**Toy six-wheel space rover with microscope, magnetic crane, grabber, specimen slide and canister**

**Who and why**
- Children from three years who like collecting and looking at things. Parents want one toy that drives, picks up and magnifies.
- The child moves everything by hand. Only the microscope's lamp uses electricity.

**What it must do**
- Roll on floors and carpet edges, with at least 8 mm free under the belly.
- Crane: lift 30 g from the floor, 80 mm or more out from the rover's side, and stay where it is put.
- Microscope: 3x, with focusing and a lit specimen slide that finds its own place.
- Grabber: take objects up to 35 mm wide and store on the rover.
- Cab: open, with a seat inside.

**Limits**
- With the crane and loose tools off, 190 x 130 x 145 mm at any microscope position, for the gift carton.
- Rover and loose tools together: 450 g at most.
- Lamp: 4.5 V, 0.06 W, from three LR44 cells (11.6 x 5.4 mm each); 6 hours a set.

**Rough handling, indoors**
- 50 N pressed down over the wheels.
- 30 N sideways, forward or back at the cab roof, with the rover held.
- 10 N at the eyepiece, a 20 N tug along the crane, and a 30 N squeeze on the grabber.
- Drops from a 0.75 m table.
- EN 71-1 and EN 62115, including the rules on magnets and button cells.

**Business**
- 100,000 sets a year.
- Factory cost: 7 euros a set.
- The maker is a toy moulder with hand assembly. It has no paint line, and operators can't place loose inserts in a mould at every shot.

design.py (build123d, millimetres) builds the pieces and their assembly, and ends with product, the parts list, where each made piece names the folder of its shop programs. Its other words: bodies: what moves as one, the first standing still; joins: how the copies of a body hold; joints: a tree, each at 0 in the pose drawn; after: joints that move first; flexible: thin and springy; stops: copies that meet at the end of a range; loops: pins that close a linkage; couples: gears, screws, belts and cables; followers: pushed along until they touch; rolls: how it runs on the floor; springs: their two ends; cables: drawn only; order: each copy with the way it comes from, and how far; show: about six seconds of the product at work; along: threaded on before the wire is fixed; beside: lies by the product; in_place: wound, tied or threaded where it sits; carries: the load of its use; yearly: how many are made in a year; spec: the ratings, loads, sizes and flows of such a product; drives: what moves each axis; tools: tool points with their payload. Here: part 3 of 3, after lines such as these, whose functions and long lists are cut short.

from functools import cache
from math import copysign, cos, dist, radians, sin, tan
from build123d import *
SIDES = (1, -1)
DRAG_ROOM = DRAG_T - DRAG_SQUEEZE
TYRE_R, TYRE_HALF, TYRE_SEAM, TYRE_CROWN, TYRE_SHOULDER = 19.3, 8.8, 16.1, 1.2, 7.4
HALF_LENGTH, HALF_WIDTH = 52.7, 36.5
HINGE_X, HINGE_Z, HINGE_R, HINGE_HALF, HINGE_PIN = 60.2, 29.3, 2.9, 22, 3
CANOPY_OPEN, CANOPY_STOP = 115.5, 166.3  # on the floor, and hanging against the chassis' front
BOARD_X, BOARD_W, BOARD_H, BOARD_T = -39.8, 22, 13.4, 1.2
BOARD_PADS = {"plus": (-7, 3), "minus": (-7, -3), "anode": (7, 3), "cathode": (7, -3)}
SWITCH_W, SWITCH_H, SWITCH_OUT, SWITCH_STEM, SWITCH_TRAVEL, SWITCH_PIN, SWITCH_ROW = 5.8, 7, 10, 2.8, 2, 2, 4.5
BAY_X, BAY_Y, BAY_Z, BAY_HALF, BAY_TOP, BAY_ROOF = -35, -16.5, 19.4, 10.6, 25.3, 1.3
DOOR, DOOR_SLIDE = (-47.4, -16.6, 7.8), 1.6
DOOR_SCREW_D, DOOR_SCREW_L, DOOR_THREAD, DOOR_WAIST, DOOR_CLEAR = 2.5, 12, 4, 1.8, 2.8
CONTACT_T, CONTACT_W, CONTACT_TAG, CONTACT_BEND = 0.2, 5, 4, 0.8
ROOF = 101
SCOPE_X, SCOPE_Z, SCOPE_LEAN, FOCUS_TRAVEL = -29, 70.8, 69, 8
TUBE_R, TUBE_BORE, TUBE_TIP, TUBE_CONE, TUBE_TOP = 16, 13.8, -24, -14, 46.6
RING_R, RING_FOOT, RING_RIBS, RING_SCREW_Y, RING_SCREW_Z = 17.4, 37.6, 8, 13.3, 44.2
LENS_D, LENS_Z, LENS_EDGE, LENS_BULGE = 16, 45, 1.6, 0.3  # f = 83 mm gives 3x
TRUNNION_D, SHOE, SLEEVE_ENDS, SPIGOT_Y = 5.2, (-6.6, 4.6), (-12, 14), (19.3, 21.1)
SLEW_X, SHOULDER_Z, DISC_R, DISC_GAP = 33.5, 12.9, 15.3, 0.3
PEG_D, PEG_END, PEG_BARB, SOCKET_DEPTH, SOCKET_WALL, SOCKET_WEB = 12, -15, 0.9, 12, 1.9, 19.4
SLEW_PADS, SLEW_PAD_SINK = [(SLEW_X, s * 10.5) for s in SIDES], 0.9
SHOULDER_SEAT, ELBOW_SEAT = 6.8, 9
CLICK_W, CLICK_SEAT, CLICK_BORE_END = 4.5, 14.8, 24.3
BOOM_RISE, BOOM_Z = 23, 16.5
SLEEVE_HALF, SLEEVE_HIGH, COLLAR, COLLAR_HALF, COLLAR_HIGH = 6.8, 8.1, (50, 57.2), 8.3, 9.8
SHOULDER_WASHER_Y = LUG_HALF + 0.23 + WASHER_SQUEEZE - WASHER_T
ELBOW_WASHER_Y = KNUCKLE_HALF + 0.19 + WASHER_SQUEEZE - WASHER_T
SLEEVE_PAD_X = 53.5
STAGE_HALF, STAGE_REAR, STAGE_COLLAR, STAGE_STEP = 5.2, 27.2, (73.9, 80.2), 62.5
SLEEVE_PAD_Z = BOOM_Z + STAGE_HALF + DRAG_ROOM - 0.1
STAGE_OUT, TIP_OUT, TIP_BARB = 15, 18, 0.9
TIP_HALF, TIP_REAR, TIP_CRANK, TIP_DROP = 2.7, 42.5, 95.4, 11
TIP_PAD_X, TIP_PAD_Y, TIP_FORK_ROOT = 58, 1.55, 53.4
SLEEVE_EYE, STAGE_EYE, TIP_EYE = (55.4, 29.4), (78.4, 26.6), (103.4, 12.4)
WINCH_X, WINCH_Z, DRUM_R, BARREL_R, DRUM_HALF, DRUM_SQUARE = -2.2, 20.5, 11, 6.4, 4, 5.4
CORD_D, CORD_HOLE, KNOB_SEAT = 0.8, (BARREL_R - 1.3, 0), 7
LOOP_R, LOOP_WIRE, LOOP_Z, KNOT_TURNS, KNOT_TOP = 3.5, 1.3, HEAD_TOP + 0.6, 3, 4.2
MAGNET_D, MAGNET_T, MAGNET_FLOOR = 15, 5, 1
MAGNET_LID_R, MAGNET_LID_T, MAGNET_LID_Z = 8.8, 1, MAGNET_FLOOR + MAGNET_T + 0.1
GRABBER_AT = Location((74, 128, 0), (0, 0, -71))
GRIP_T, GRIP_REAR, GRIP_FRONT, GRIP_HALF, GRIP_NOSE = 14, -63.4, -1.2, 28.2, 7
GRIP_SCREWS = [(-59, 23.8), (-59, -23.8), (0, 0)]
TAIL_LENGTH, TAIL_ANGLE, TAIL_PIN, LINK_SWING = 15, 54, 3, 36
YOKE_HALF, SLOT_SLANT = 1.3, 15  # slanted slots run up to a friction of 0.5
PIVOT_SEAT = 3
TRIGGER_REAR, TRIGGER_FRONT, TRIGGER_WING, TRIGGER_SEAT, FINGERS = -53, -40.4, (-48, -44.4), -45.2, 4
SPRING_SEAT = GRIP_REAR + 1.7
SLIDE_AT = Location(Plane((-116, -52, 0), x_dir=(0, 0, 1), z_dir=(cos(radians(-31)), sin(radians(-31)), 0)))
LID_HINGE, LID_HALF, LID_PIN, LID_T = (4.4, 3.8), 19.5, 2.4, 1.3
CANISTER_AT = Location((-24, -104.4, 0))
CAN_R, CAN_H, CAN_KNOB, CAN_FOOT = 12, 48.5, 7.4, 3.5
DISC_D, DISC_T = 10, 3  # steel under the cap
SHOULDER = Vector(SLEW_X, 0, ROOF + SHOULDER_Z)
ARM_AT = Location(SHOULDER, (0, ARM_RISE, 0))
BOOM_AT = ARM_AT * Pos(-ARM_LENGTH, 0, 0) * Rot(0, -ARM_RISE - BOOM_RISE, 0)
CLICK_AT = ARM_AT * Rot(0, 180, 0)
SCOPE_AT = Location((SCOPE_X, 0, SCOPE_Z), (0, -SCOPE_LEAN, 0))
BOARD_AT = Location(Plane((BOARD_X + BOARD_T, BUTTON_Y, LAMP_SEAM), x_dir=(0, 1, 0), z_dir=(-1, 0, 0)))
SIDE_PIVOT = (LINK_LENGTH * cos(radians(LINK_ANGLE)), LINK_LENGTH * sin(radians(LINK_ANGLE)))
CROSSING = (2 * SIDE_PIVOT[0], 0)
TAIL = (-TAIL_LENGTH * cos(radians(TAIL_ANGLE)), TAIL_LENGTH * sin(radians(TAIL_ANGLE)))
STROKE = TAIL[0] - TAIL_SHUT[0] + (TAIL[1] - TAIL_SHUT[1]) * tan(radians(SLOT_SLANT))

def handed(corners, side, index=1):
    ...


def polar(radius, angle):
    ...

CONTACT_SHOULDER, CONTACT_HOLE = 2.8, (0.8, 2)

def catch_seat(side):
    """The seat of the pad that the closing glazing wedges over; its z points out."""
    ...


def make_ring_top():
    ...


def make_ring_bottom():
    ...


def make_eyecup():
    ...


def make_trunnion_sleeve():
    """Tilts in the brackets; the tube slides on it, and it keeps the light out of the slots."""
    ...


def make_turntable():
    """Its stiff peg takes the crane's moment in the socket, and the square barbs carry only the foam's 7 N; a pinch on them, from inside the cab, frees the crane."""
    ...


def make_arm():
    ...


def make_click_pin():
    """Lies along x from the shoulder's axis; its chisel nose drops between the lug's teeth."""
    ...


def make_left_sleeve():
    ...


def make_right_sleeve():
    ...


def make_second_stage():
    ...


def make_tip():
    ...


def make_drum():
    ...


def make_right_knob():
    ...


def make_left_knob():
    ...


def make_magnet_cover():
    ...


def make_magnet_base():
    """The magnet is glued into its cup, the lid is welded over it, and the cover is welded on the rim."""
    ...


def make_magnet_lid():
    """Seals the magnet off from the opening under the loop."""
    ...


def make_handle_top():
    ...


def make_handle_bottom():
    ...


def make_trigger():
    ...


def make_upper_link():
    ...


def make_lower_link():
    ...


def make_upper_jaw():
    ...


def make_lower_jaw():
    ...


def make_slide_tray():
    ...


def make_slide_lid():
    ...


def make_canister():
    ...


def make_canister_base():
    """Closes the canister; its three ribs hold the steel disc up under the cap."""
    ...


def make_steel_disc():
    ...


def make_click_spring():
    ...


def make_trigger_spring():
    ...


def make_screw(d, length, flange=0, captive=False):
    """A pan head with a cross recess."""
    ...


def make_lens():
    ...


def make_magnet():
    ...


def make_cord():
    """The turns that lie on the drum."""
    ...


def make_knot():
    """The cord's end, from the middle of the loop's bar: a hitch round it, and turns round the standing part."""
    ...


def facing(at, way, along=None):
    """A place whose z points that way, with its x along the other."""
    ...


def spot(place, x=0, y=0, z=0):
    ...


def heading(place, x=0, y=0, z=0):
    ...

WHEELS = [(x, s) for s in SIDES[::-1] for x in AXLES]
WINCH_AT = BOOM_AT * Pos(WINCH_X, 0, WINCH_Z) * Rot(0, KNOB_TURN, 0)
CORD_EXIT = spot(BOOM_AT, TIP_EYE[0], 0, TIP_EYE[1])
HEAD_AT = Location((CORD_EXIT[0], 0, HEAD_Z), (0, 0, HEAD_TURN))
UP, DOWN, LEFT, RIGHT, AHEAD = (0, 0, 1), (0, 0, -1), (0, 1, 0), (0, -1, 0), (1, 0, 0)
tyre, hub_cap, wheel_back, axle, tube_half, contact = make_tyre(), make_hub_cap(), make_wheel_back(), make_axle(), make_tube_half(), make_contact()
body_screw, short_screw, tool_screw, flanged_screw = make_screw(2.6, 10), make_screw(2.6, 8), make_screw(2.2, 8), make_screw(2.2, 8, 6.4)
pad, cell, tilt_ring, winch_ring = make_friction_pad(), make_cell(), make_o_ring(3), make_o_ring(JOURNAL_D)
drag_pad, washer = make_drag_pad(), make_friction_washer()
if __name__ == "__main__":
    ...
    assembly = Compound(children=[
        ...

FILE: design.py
        SCOPE_AT * make_trunnion_sleeve(),  # Trunnion sleeve
        *[SCOPE_AT * facing((0, s * sum(SPIGOT_Y) / 2, 0), (0, 1, 0)) * tilt_ring for s in SIDES],  # Tilt ring

        *[SCOPE_AT * Rot(0, 0, turn) * tube_half for turn in (0, 180)],  # Tube half
        SCOPE_AT * Pos(0, 0, LENS_Z) * make_lens(),  # Lens
        SCOPE_AT * make_eyecup(),  # Eyecup
        SCOPE_AT * make_ring_top(),  # Ring top
        SCOPE_AT * make_ring_bottom(),  # Ring bottom
        *[SCOPE_AT * facing((-2.5, s * RING_SCREW_Y, RING_SCREW_Z), (-1, 0, 0)) * tool_screw for s in SIDES],  # Small screw
        *[facing(catch_seat(s).origin, -catch_seat(s).z_dir) * pad for s in SIDES],  # Friction pad
        *[SCOPE_AT * facing((s * (TUBE_BORE - DRAG_ROOM), 0, 0), (s, 0, 0), UP) * drag_pad for s in SIDES],  # Drag pad
        *[Pos(*at, ROOF - SLEW_PAD_SINK) * drag_pad for at in SLEW_PADS],  # Drag pad
        BOOM_AT * facing((SLEEVE_PAD_X, 0, SLEEVE_PAD_Z), DOWN, LEFT) * drag_pad,  # Drag pad
        BOOM_AT * facing((TIP_PAD_X, TIP_PAD_Y, BOOM_Z), LEFT, AHEAD) * drag_pad,  # Drag pad
        *[at * facing((0, s * y, 0), (0, s, 0)) * washer for at, y in ((ARM_AT, SHOULDER_WASHER_Y), (BOOM_AT, ELBOW_WASHER_Y)) for s in SIDES],  # Friction washer
        Pos(SLEW_X, 0, ROOF) * make_turntable(),  # Turntable
        ARM_AT * make_arm(),  # Arm
        CLICK_AT * make_click_pin(),  # Click pin
        CLICK_AT * facing((CLICK_SEAT, 0, 0), (1, 0, 0)) * make_click_spring(),  # Click spring
        ARM_AT * facing((0, -SHOULDER_SEAT, 0), (0, -1, 0)) * make_screw(2.2, 16),  # Shoulder screw
        BOOM_AT * facing((0, -ELBOW_SEAT, 0), (0, -1, 0)) * make_screw(2.2, 19),  # Pivot screw
        BOOM_AT * make_left_sleeve(),  # Left sleeve
        BOOM_AT * make_right_sleeve(),  # Right sleeve
        BOOM_AT * make_second_stage(),  # Second stage
        BOOM_AT * make_tip(),  # Tip
        WINCH_AT * Rot(90, 0, 0) * make_drum(),  # Drum
        WINCH_AT * Rot(90, 0, 0) * make_cord(),  # Cord
        WINCH_AT * Rot(90, 0, 0) * make_right_knob(),  # Right knob
        WINCH_AT * Rot(-90, 0, 0) * make_left_knob(),  # Left knob
        WINCH_AT * facing((0, -KNOB_SEAT, 0), (0, -1, 0)) * make_screw(2.2, 13),  # Winch screw
        *[WINCH_AT * facing((0, s * (SLEEVE_HALF + 0.665), 0), (0, 1, 0)) * winch_ring for s in SIDES],  # Winch ring
        HEAD_AT * make_magnet_base(),  # Magnet base
        HEAD_AT * Pos(0, 0, MAGNET_FLOOR) * make_magnet(),  # Magnet
        HEAD_AT * Pos(0, 0, MAGNET_LID_Z) * make_magnet_lid(),  # Magnet lid
        HEAD_AT * make_magnet_cover(),  # Magnet cover
        HEAD_AT * Pos(0, 0, LOOP_Z + LOOP_R) * make_knot(),  # Knot
        GRABBER_AT * make_handle_bottom(),  # Handle bottom
        GRABBER_AT * make_handle_top(),  # Handle top
        GRABBER_AT * make_trigger(),  # Trigger
        GRABBER_AT * facing((TRIGGER_SEAT, 0, GRIP_T / 2), (-1, 0, 0)) * make_trigger_spring(),  # Trigger spring
        GRABBER_AT * make_upper_link(),  # Upper link
        GRABBER_AT * make_lower_link(),  # Lower link
        GRABBER_AT * make_upper_jaw(),  # Upper jaw
        GRABBER_AT * make_lower_jaw(),  # Lower jaw
        *[GRABBER_AT * facing((*at, 2), DOWN) * tool_screw for at in GRIP_SCREWS],  # Small screw
        *[GRABBER_AT * facing((*at, PIVOT_SEAT), DOWN) * flanged_screw for at in (SIDE_PIVOT, CROSSING, *handed([SIDE_PIVOT], -1))],  # Flanged screw
        SLIDE_AT * make_slide_tray(),  # Slide tray
        SLIDE_AT * make_slide_lid(),  # Slide lid
        CANISTER_AT * make_canister(),  # Canister
        CANISTER_AT * make_canister_base(),  # Canister base
        CANISTER_AT * Pos(0, 0, CAN_H - 1 - DISC_T) * make_steel_disc(),  # Steel disc
    ])

GREY, PALE, DARK, SMOKE = "#c6c8cc plastic", "#e2e3e6 plastic", "#454344 plastic", "#6c6d6c plastic"
BLUE, ORANGE, LIME = "#7fd6f2 plastic", "#ffa30f plastic", "#cfe45c plastic"
MOULDINGS = {
    GREY: ["Chassis", "Bottom plate", "Lamp cover", "Button", "Battery door", "Cab", "Seat"],
    PALE: ["Left vent", "Right vent"],
    DARK: ["Tyre", "Wheel back", "Tube half", "Eyecup", "Trunnion sleeve", "Turntable", "Left sleeve", "Right sleeve", "Magnet base", "Magnet lid", "Magnet cover"],
    SMOKE: ["Hub cap"],
    BLUE: ["Canopy", "Ring top", "Ring bottom", "Drum", "Right knob", "Left knob"],
    ORANGE: ["Left bracket", "Right bracket", "Arm", "Second stage", "Tip", "Handle bottom", "Handle top", "Trigger", "Upper link", "Lower link", "Upper jaw", "Lower jaw"],
    LIME: ["Canister", "Canister base"],
    # the transparent grade of ABS: the lamp shines through the opal diffuser and the tinted tray
    "#f4f4f0 clear": ["Diffuser"],
    "#2fb9ec clear": ["Slide tray"],
    "#30343a clear": ["Glazing"],
    "clear": ["Slide lid"],
}
SWITCH = "PCB latching push switch 5.8 x 5.8, self-locking"
CORD = {"bought": "braided polyester cord 0.8 mm", "material": "polyester cord", "finish": "white fabric"}
WHEEL_NAMES = [f"{side} {row} wheel" for side in ("right", "left") for row in ("rear", "middle", "front")]
BOOM_WAY, CORD_PER_DEGREE = heading(BOOM_AT, 1), radians(BARREL_R + CORD_D / 2)
SHOULDER_RANGE, ELBOW_RANGE = [-25.5, 127], [0, 129]


def made(name, material, finish):
    return {"folder": name.lower().replace(" ", "_"), "material": material, "finish": finish}


def copies(name, *numbers):
    return [f"{name}-{n}" for n in numbers]


def ones(*names):
    return [f"{name}-1" for name in names]


def put(names, way=None, travel=20):
    return {"put": names, "from": list(way), "travel": travel} if way else {"put": names}


def hinge(name, on, moves, at, axis, **more):
    return {"name": name, "type": "hinge", "on": on, "moves": moves, "at": list(at), "axis": list(axis), **more}


def slide(name, on, moves, at, axis, span, **more):
    return {"name": name, "type": "slide", "on": on, "moves": moves, "at": list(at), "axis": list(axis), "range": span, **more}


def wire(colour, *points):
    return {"d": 0.9, "finish": f"{colour} plastic", "through": [["rover", list(p)] for p in points]}


def board_pad(name, behind=0):
    return spot(BOARD_AT, *BOARD_PADS[name], -behind)


def wheel_steps(k):
    side = WHEELS[k - 1][1]
    return [{"group": f"wheel {k}", "steps": [put([f"Tyre-{k}"]), put([f"Hub cap-{k}"], (0, -side, 0)), put([f"Wheel back-{k}"], (0, -side, 0))]},
            put([f"Axle-{k}"], (0, -side, 0), 20), put([f"@wheel {k}"], (0, side, 0), 20)]


TAG_Z = BAY_TOP + CONTACT_HOLE[1]

product = {
    "name": "Moon microscope space rover",
    "yearly": 100000,
    "pieces": {
        **{name: made(name, "ABS", finish) for finish, names in MOULDINGS.items() for name in names},
        "Click pin": made("Click pin", "acetal (POM)", "white plastic"),
        "Axle": made("Axle", "cold-heading steel C10C", "nickel"),
        "Contact": made("Contact", "stainless spring steel 301", "nickel") | {"flexible": True},
        "Steel disc": made("Steel disc", "steel DC01", "zinc steel"),
        "Click spring": made("Click spring", "spring steel", "steel"),
        "Trigger spring": made("Trigger spring", "spring steel", "steel"),
        "Drag pad": made("Drag pad", "foam", "black foam"),
        "Lamp board": made("Lamp board", "FR4", "green"),
        "Switch body": {"bought": SWITCH, "material": "pa66", "finish": "black plastic", "grams": 0.4},
        "Switch stem": {"bought": SWITCH, "material": "pom", "finish": "white plastic", "grams": 0.05},
        "LED": {"bought": "LED 3 mm white, 3 V 20 mA", "material": "epoxy", "finish": "clear", "grams": 0.1},
        "Cell": {"bought": "button cell LR44 alkaline 1.5 V 0.12 Ah", "material": "steel", "finish": "nickel", "grams": 2},
        "Lens": {"bought": "acrylic lens 16 mm, biconvex, f 83 mm", "material": "acrylic", "finish": "clear", "grams": 0.5},
        # It holds the 0.09 N canister with 0.3 N, and lets go of a steel plate at 2.4 N, less than the rover weighs
        "Magnet": {"bought": "hard ferrite disc magnet 15 x 5, Y30, magnetised along", "material": "ferrite", "finish": "dark grey ceramic", "grams": 4.3},
        "Cord": CORD | {"grams": 0.2},
        "Knot": CORD | {"grams": 0.02},
        "Friction pad": {"bought": "FOOT 4x1.5"},
        "Friction washer": {"bought": "self-adhesive flat rubber washer for M2.2, 7.2 x 1.5, NBR 70", "material": "rubber NBR", "finish": "black rubber", "grams": 0.07},
        "Tilt ring": {"bought": "ORING 3x1.5"},
        "Winch ring": {"bought": "ORING 8x1.5"},
        "Insert": {"bought": "INSERT M2.5x4"},
        "Door screw": {"bought": "captive pan-head screw M2.5 x 12, cross recess, 4 mm of thread on a 1.8 mm waist", "material": "steel", "finish": "zinc steel", "grams": 0.5,
                       "threads": [{"male": True, "d": DOOR_SCREW_D, "pitch": 0.45, "from": [0, 0, DOOR_THREAD - DOOR_SCREW_L], "to": [0, 0, -DOOR_SCREW_L]}]},
        "Screw retainer": {"bought": "push-on retaining washer for M2.5 captive screws, 4.8 x 0.3", "material": "spring steel", "finish": "zinc steel", "grams": 0.03, "flexible": True},
        "Body screw": {"bought": "TAPPING 2.6x10"},
        "Bracket screw": {"bought": "TAPPING 2.6x8"},
        "Small screw": {"bought": "TAPPING 2.2x8"},
        "Winch screw": {"bought": "TAPPING 2.2x13"},
        "Shoulder screw": {"bought": "TAPPING 2.2x16"},
        "Pivot screw": {"bought": "TAPPING 2.2x19"},
        "Flanged screw": {"bought": "flanged pan-head tapping screw 2.2 x 8", "material": "steel", "finish": "nickel", "grams": 0.4,
                          "threads": [{"male": True, "d": 2.2, "pitch": -1, "from": [0, 0, 0], "to": [0, 0, -8]}]},
    },
    "bodies": {
        "rover": ["Chassis-1"],
        **{name: [f"{piece}-{k}" for piece in ("Tyre", "Hub cap", "Wheel back", "Axle")] for k, name in enumerate(WHEEL_NAMES, 1)},
        "button": ones("Switch stem", "Button"),
        "canopy": ones("Canopy", "Glazing"),
        "trunnion": ones("Trunnion sleeve") + copies("Tilt ring", 1, 2) + copies("Drag pad", 1, 2),
        "microscope": ones("Lens", "Eyecup", "Ring top", "Ring bottom") + copies("Tube half", 1, 2) + copies("Small screw", 1, 2),
        "turntable": ones("Turntable") + copies("Friction washer", 1, 2),
        "arm": ones("Arm", "Click spring", "Shoulder screw", "Pivot screw"),
        "click pin": ones("Click pin"),
        "boom": ones("Left sleeve", "Right sleeve") + ["Drag pad-5"] + copies("Friction washer", 3, 4),
        "second stage": ones("Second stage"),
        "tip": ["Tip-1", "Drag pad-6"],
        "winch": ones("Drum", "Cord", "Left knob", "Right knob", "Winch screw") + copies("Winch ring", 1, 2),
        "magnet head": ones("Magnet base", "Magnet", "Magnet lid", "Magnet cover", "Knot"),
        "trigger": ones("Trigger", "Trigger spring"),
        "upper link": ["Upper link-1", "Flanged screw-3"],
        "lower link": ones("Lower link"),
        "upper jaw": ["Upper jaw-1"] + copies("Flanged screw", 1, 2),
        "lower jaw": ones("Lower jaw"),
        "slide lid": ones("Slide lid"),
    },
    "joins": [
        # Ultrasonic welds, each on an energy director
        *[[f"{piece}-{k}", f"Tyre-{k}", "weld"] for k in range(1, 7) for piece in ("Hub cap", "Wheel back")],
        *[[f"Axle-{k}", f"Wheel back-{k}", "press"] for k in range(1, 7)],
        *[[*ones(a, b), "weld"] for a, b in (("Diffuser", "Lamp cover"), ("Magnet lid", "Magnet base"), ("Magnet cover", "Magnet base"), ("Canister base", "Canister"))],
        # Solvent cement, where the faces are oblique or a weld's collapse would pinch what slides inside
        *[[*ones(a, b), "glue"] for a, b in (("Glazing", "Canopy"), ("Left sleeve", "Right sleeve"), ("Seat", "Cab"))],
        ["Tube half-1", "Tube half-2", "glue"],
        ["Magnet-1", "Magnet base-1", "glue"], ["Knot-1", "Magnet cover-1", "tie"],
        ["Steel disc-1", "Canister-1", "press"],  # only until the base is welded on: its ribs carry the disc
        ["Insert-1", "Bottom plate-1", "press"],  # the knurled insert is melted in
        *[[f"{side} vent-1", "Cab-1", "glue"] for side in ("Left", "Right")],
        *[[copy, "Cab-1", "glue"] for copy in copies("Friction pad", 1, 2)],
        *[[f"Drag pad-{k}", f"{on}-1", "glue"] for k, on in enumerate(("Trunnion sleeve", "Trunnion sleeve", "Cab", "Cab", "Left sleeve", "Tip"), 1)],
        *[[f"Friction washer-{k}", f"{on}-1", "glue"] for k, on in enumerate(("Turntable", "Turntable", "Left sleeve", "Right sleeve"), 1)],
        *[[copy, "Bottom plate-1", "press"] for copy in copies("Contact", 1, 2)], ["LED-1", "Bottom plate-1", "glue"],
        ["Switch body-1", "Lamp board-1", "solder"], ["Button-1", "Switch stem-1", "press"], ["Trigger spring-1", "Trigger-1", "press"], ["Cord-1", "Drum-1", "linked"],
        ["Turntable-1", "Cab-1", "snap"], ["Tip-1", "Second stage-1", "snap"], ["Slide lid-1", "Slide tray-1", "snap"],
    ],
    "joints": [
        *[hinge(name, "rover", name, (x, s * (HALF_WIDTH + 1), TYRE_R), LEFT) for name, (x, s) in zip(WHEEL_NAMES, WHEELS)],
        hinge("slew", "rover", "turntable", (SLEW_X, 0, ROOF - SOCKET_DEPTH / 2), UP, holds_by=["Drag pad-3", "Turntable-1"]),
        # The click adds 0.09 N m to the washers. With the boom set as under "after", magnet or tip stops the shoulder up to 9 degrees early;
        # it reaches the low end with the elbow folded and the high end with the elbow open
        hinge("shoulder", "turntable", "arm", SHOULDER, LEFT, range=SHOULDER_RANGE, after={"elbow": 15, "boom": -12}, holds_by=["Friction washer-1", "Arm-1"]),
        slide("click", "arm", "click pin", spot(CLICK_AT, CLICK_SEAT - 2), heading(CLICK_AT, 1), [0, 0.8]),
        hinge("elbow", "arm", "boom", spot(BOOM_AT), RIGHT, range=ELBOW_RANGE, after={"shoulder": 92, "winch": 150}, holds_by=["Friction washer-3", "Arm-1"]),
        slide("boom", "boom", "second stage", spot(BOOM_AT, SLEEVE_PAD_X, 0, BOOM_Z), BOOM_WAY, [COLLAR[1] - STAGE_COLLAR[0], STAGE_OUT], holds_by=["Drag pad-5", "Second stage-1"]),
        slide("tip", "second stage", "tip", spot(BOOM_AT, STAGE_STEP, 0, BOOM_Z), BOOM_WAY, [STAGE_COLLAR[1] - TIP_CRANK, TIP_OUT], holds_by=["Drag pad-6", "Second stage-1"]),
        hinge("winch", "boom", "winch", spot(WINCH_AT), LEFT, holds_by=["Winch ring-1", "Left sleeve-1"]),
        {"name": "hoist", "type": "cord", "on": "tip", "moves": "magnet head", "at": CORD_EXIT, "axis": list(DOWN), "range": [-18, 145], "after": {"shoulder": 80, "elbow": 70}},
        hinge("tilt", "rover", "trunnion", spot(SCOPE_AT), LEFT, range=[0, SCOPE_LEAN], after={"slew": 90}, holds_by=["Tilt ring-1", "Left bracket-1"]),
        slide("focus", "trunnion", "microscope", spot(SCOPE_AT), heading(SCOPE_AT, z=-1), [0, FOCUS_TRAVEL], after={"slew": 90, "tilt": SCOPE_LEAN}, holds_by=["Drag pad-1", "Tube half-1"]),
        slide("button", "rover", "button", spot(BOARD_AT, z=BOARD_T + SWITCH_H), AHEAD, [0, SWITCH_TRAVEL]),
        # Caught when shut; open, its roof lies on the floor. With the rover lifted it hangs on to the chassis' front, 20 mm from the hinge
        hinge("canopy", "rover", "canopy", (HINGE_X, 0, HINGE_Z), LEFT, range=[0, CANOPY_STOP], lifted=True, holds_by=["Friction pad-1", "Glazing-1"]),
        slide("trigger", "rover", "trigger", spot(GRABBER_AT, TRIGGER_SEAT, 0, GRIP_T / 2), heading(GRABBER_AT, -1), [0, STROKE]),
        hinge("upper link", "rover", "upper link", spot(GRABBER_AT, z=GRIP_T * 0.7), UP, range=[0, LINK_SWING]),
        hinge("lower link", "rover", "lower link", spot(GRABBER_AT, z=GRIP_T * 0.3), UP, range=[-LINK_SWING, 0]),
        hinge("upper jaw", "lower link", "upper jaw", spot(GRABBER_AT, *SIDE_PIVOT, 5), UP, range=[0, 2 * LINK_SWING]),
        hinge("lower jaw", "upper link", "lower jaw", spot(GRABBER_AT, SIDE_PIVOT[0], -SIDE_PIVOT[1], 5), UP, range=[-2 * LINK_SWING, 0]),
        hinge("slide lid", "rover", "slide lid", spot(SLIDE_AT, LID_HINGE[0], 0, LID_HINGE[1]), heading(SLIDE_AT, y=-1), range=[0, 90], holds_by="hand"),  # a cover that lies on the specimen by its weight
    ],
    "stops": [
        {"joint": "elbow", "at": 0, "between": ["Right sleeve-1", "Arm-1"]},
        {"joint": "tilt", "at": SCOPE_LEAN, "between": ["Trunnion sleeve-1", "Left bracket-1"]},
        {"joint": "canopy", "at": CANOPY_STOP, "between": ["Canopy-1", "Chassis-1"]},
        {"joint": "boom", "at": STAGE_OUT, "between": ["Second stage-1", "Left sleeve-1"]},
        {"joint": "tip", "at": TIP_OUT, "between": ["Tip-1", "Second stage-1"]},
        {"joint": "trigger", "at": STROKE, "between": ["Trigger-1", "Handle top-1"]},
    ],
    "loops": [
        {"between": ["upper jaw", "lower jaw"], "at": spot(GRABBER_AT, *CROSSING, 5), "axis": list(UP)},
        *[{"type": "slot", "between": ["trigger", name], "at": spot(GRABBER_AT, TAIL[0], s * TAIL[1], GRIP_T / 2), "axis": list(UP), "along": heading(GRABBER_AT, *polar(1, s * (90 + SLOT_SLANT)))} for name, s in (("upper link", 1), ("lower link", -1))],
    ],
    "couples": [{"follows": "hoist", "drive": "winch", "ratio": CORD_PER_DEGREE, "drum": "Drum-1"}],
    "followers": [{"joint": "click", "between": ["Click pin-1", "Turntable-1"], "toward": -1}],
    "springs": [
        {"copy": "Click spring-1", "from": ["arm", spot(CLICK_AT, CLICK_BORE_END)], "to": ["click pin", spot(CLICK_AT, CLICK_SEAT)]},
        {"copy": "Trigger spring-1", "from": ["rover", spot(GRABBER_AT, SPRING_SEAT, 0, GRIP_T / 2)], "to": ["trigger", spot(GRABBER_AT, TRIGGER_SEAT, 0, GRIP_T / 2)]},
    ],
    "rolls": {"along": list(AHEAD), "wheels": [[name, f"Tyre-{k}"] for k, name in enumerate(WHEEL_NAMES, 1)]},
    "beside": ones("Handle bottom", "Handle top", "Trigger", "Trigger spring", "Upper link", "Lower link", "Upper jaw", "Lower jaw", "Slide tray", "Slide lid", "Canister", "Canister base", "Steel disc")
    + copies("Small screw", 3, 4, 5) + copies("Flanged screw", 1, 2, 3),
    "drives": [],  # a child's hand moves every axis
    "tools": [{"on": "Magnet base-1", "at": spot(HEAD_AT), "payload_kg": 0.03}],
    "carries": [{"on": ["Magnet base-1"], "newtons": 0.3}],
    "cables": [
        {"d": CORD_D, "finish": "white fabric", "through": [
            ["boom", spot(BOOM_AT, WINCH_X - 0.5, 0, WINCH_Z + BARREL_R + CORD_D / 2), BOOM_WAY],
            ["boom", spot(BOOM_AT, SLEEVE_EYE[0], 0, SLEEVE_EYE[1] - 1.2), BOOM_WAY],
            ["second stage", spot(BOOM_AT, STAGE_EYE[0], 0, STAGE_EYE[1] - 0.4), heading(BOOM_AT, 1, 0, -0.15)],
            ["tip", spot(BOOM_AT, TIP_CRANK + 4.2, 0, BOOM_Z + 2.4), heading(BOOM_AT, 1, 0, -0.7)],
            ["tip", CORD_EXIT, list(DOWN)],
            ["magnet head", spot(HEAD_AT, z=LOOP_Z + LOOP_R + KNOT_TOP), list(DOWN)]]},
        wire("black", (BAY_X - BAY_HALF + CONTACT_T, BAY_Y, TAG_Z), (-43.5, -13, 27.5), (-41.5, -8, 26.4), (-36, -3, 24), board_pad("minus", 2.5), board_pad("minus")),
        wire("red", (BAY_X + BAY_HALF, BAY_Y, TAG_Z), (-21.5, -14, 27.2), (-20.5, -10, 24.5), (-24, -6, 21), (-32, -5, 18), board_pad("plus", 3), board_pad("plus")),
        wire("yellow", board_pad("anode"), board_pad("anode", 3), (-30, 12, 15.5), (SCOPE_X, 6, 15), (SCOPE_X, 1.5, 15)),
        wire("blue", board_pad("cathode"), board_pad("cathode", 3), (-26, 10, 20), (-22, 1, 16), (-25, -6, 15), (SCOPE_X, -5, 15), (SCOPE_X, -1.5, 15)),
    ],
    "order": [
        put(["Chassis-1"]),
        {"group": "microscope", "steps": [
            put(["Trunnion sleeve-1"]), put(["Drag pad-1"], heading(SCOPE_AT, 1)), put(["Drag pad-2"], heading(SCOPE_AT, -1)),
            put(["Tube half-1"], heading(SCOPE_AT, 1), 30), put(["Tube half-2"], heading(SCOPE_AT, -1), 30),
            put(["Lens-1"], heading(SCOPE_AT, z=1)), put(["Eyecup-1"], heading(SCOPE_AT, z=1)),
            put(["Ring top-1"], heading(SCOPE_AT, 1), 30), put(["Ring bottom-1"], heading(SCOPE_AT, -1), 30), put(copies("Small screw", 1, 2), heading(SCOPE_AT, -1), 25),
            put(["Tilt ring-1"], LEFT), put(["Tilt ring-2"], RIGHT), put(["Left bracket-1"], LEFT), put(["Right bracket-1"], RIGHT)]},
        put(["@microscope"], UP, 30), put(copies("Bracket screw", 1, 2, 3, 4), DOWN, 45),
        {"group": "canopy", "steps": [put(["Canopy-1"]), put(["Glazing-1"], (-1, 0, 0), 50)]},
        {"group": "cab", "steps": [put(["Cab-1"]), put(["Left vent-1"], LEFT), put(["Right vent-1"], RIGHT), put(copies("Drag pad", 3, 4), UP),
                                   put(["Friction pad-1"], LEFT), put(["Friction pad-2"], RIGHT), {"put": ["Seat-1"], "path": [[0, 0, 3], [40, 0, 0]]}, put(["@canopy"], AHEAD, 40)]},
        put(["@cab"], UP, 70), put(copies("Body screw", 9, 10, 11, 12), DOWN, 45),
        *[step for k in range(1, 7) for step in wheel_steps(k)],
        {"group": "board", "steps": [put(["Lamp board-1"]), put(ones("Switch body", "Switch stem"), (-1, 0, 0)), put(["Button-1"], (-1, 0, 0))]},
        {"group": "cover", "steps": [put(["Lamp cover-1"]), put(["Diffuser-1"], DOWN)]},
        {"group": "floor", "steps": [
            put(["Bottom plate-1"]), put(["Insert-1"], UP), put(copies("Contact", 1, 2), DOWN, 25), put(["LED-1"], UP), put(["@board"], UP),
            put(["@cover"], UP), put(copies("Body screw", 5, 6), DOWN)]},
        put(["@floor"], DOWN, 30), put(copies("Body screw", 1, 2, 3, 4, 7, 8), DOWN, 30),
        *[put([copy], DOWN) for copy in copies("Cell", 1, 3, 2)],
        {"group": "door", "steps": [put(["Battery door-1"]), put(["Screw retainer-1"], UP)]},
        {"put": ["@door"], "path": [[DOOR_SLIDE, 0, 0], [0, 0, -12]]}, put(["Door screw-1"], DOWN),
        {"group": "stages", "steps": [put(["Tip-1"]), put(["Drag pad-6"], LEFT), put(["Second stage-1"], heading(BOOM_AT, -1), 45)]},
        {"group": "drum", "steps": [put(["Drum-1"]), {"put": ["Cord-1"], "in_place": "wound"}]},
        {"group": "boom", "steps": [
            put(["Left sleeve-1"]), put(["Drag pad-5"], RIGHT), put(["@stages"], RIGHT), put(["@drum"], RIGHT), put(["Right sleeve-1"], RIGHT),
            put(["Winch ring-1"], LEFT), put(["Winch ring-2"], RIGHT), put(["Left knob-1"], LEFT), put(["Right knob-1"], RIGHT), put(["Winch screw-1"], RIGHT, 25),
            put(["Friction washer-3"], LEFT), put(["Friction washer-4"], RIGHT)]},
        {"group": "turntable", "steps": [put(["Turntable-1"]), put(["Friction washer-1"], LEFT), put(["Friction washer-2"], RIGHT)]},
        {"group": "crane", "steps": [
            put(["Arm-1"]), put(["Click spring-1"], heading(CLICK_AT, -1), 35), put(["Click pin-1"], heading(CLICK_AT, -1), 30),
            put(["@turntable"], AHEAD, 35), put(["Shoulder screw-1"], RIGHT, 25), put(["@boom"], heading(BOOM_AT, z=1), 25), put(["Pivot screw-1"], RIGHT, 25)]},
        put(["@crane"], UP),
        {"group": "magnet head", "steps": [put(["Magnet base-1"]), put(["Magnet-1"], UP, 10), put(["Magnet lid-1"], UP, 10), put(["Magnet cover-1"], UP, 10),
                                           {"put": ["Knot-1"], "in_place": "tied"}]},
        put(["@magnet head"], AHEAD),
        {"group": "sprung trigger", "steps": [put(["Trigger-1"]), put(["Trigger spring-1"], heading(GRABBER_AT, -1))]},
        {"group": "grabber", "steps": [
            put(["Handle top-1"]), put(["Upper link-1"], DOWN), put(["@sprung trigger"], DOWN), put(["Upper jaw-1"], heading(GRABBER_AT, 1)), put(["Lower link-1"], DOWN), put(["Lower jaw-1"], DOWN),
            put(["Handle bottom-1"], DOWN), put(copies("Small screw", 3, 4, 5), DOWN), put(copies("Flanged screw", 1, 2, 3), DOWN)]},
        put(["@grabber"], UP),
        {"group": "slide", "steps": [put(["Slide tray-1"]), put(["Slide lid-1"], heading(SLIDE_AT, z=1))]},
        put(["@slide"], UP),
        {"group": "canister", "steps": [put(["Canister-1"]), put(["Steel disc-1"], DOWN, 50), put(["Canister base-1"], DOWN, 50)]},
        put(["@canister"], UP),
    ],
    "show": [
        {"move": {"roll": 40, "shoulder": 110, "elbow": 95}, "seconds": 1.1},
        {"move": {"slew": -118.8, "winch": 300, "boom": STAGE_OUT, "tip": TIP_OUT, "trigger": STROKE}, "seconds": 1.3},
        {"move": {"boom": 0, "tip": 0, "winch": 738, "trigger": 0, "canopy": CANOPY_OPEN}, "seconds": 1.3},
        {"move": {"winch": 100, "tilt": SCOPE_LEAN, "slide lid": 60}, "seconds": 1.1},
        {"move": {"slew": -40, "focus": 6, "button": SWITCH_TRAVEL, "canopy": 0, "slide lid": 0}, "light": True, "seconds": 1.2},
    ],
    "spec": {"grams": 325, "volts": 4.5, "watts": 0.06},  # an estimate for the rover; grabber, slide and canister add 55 g
}
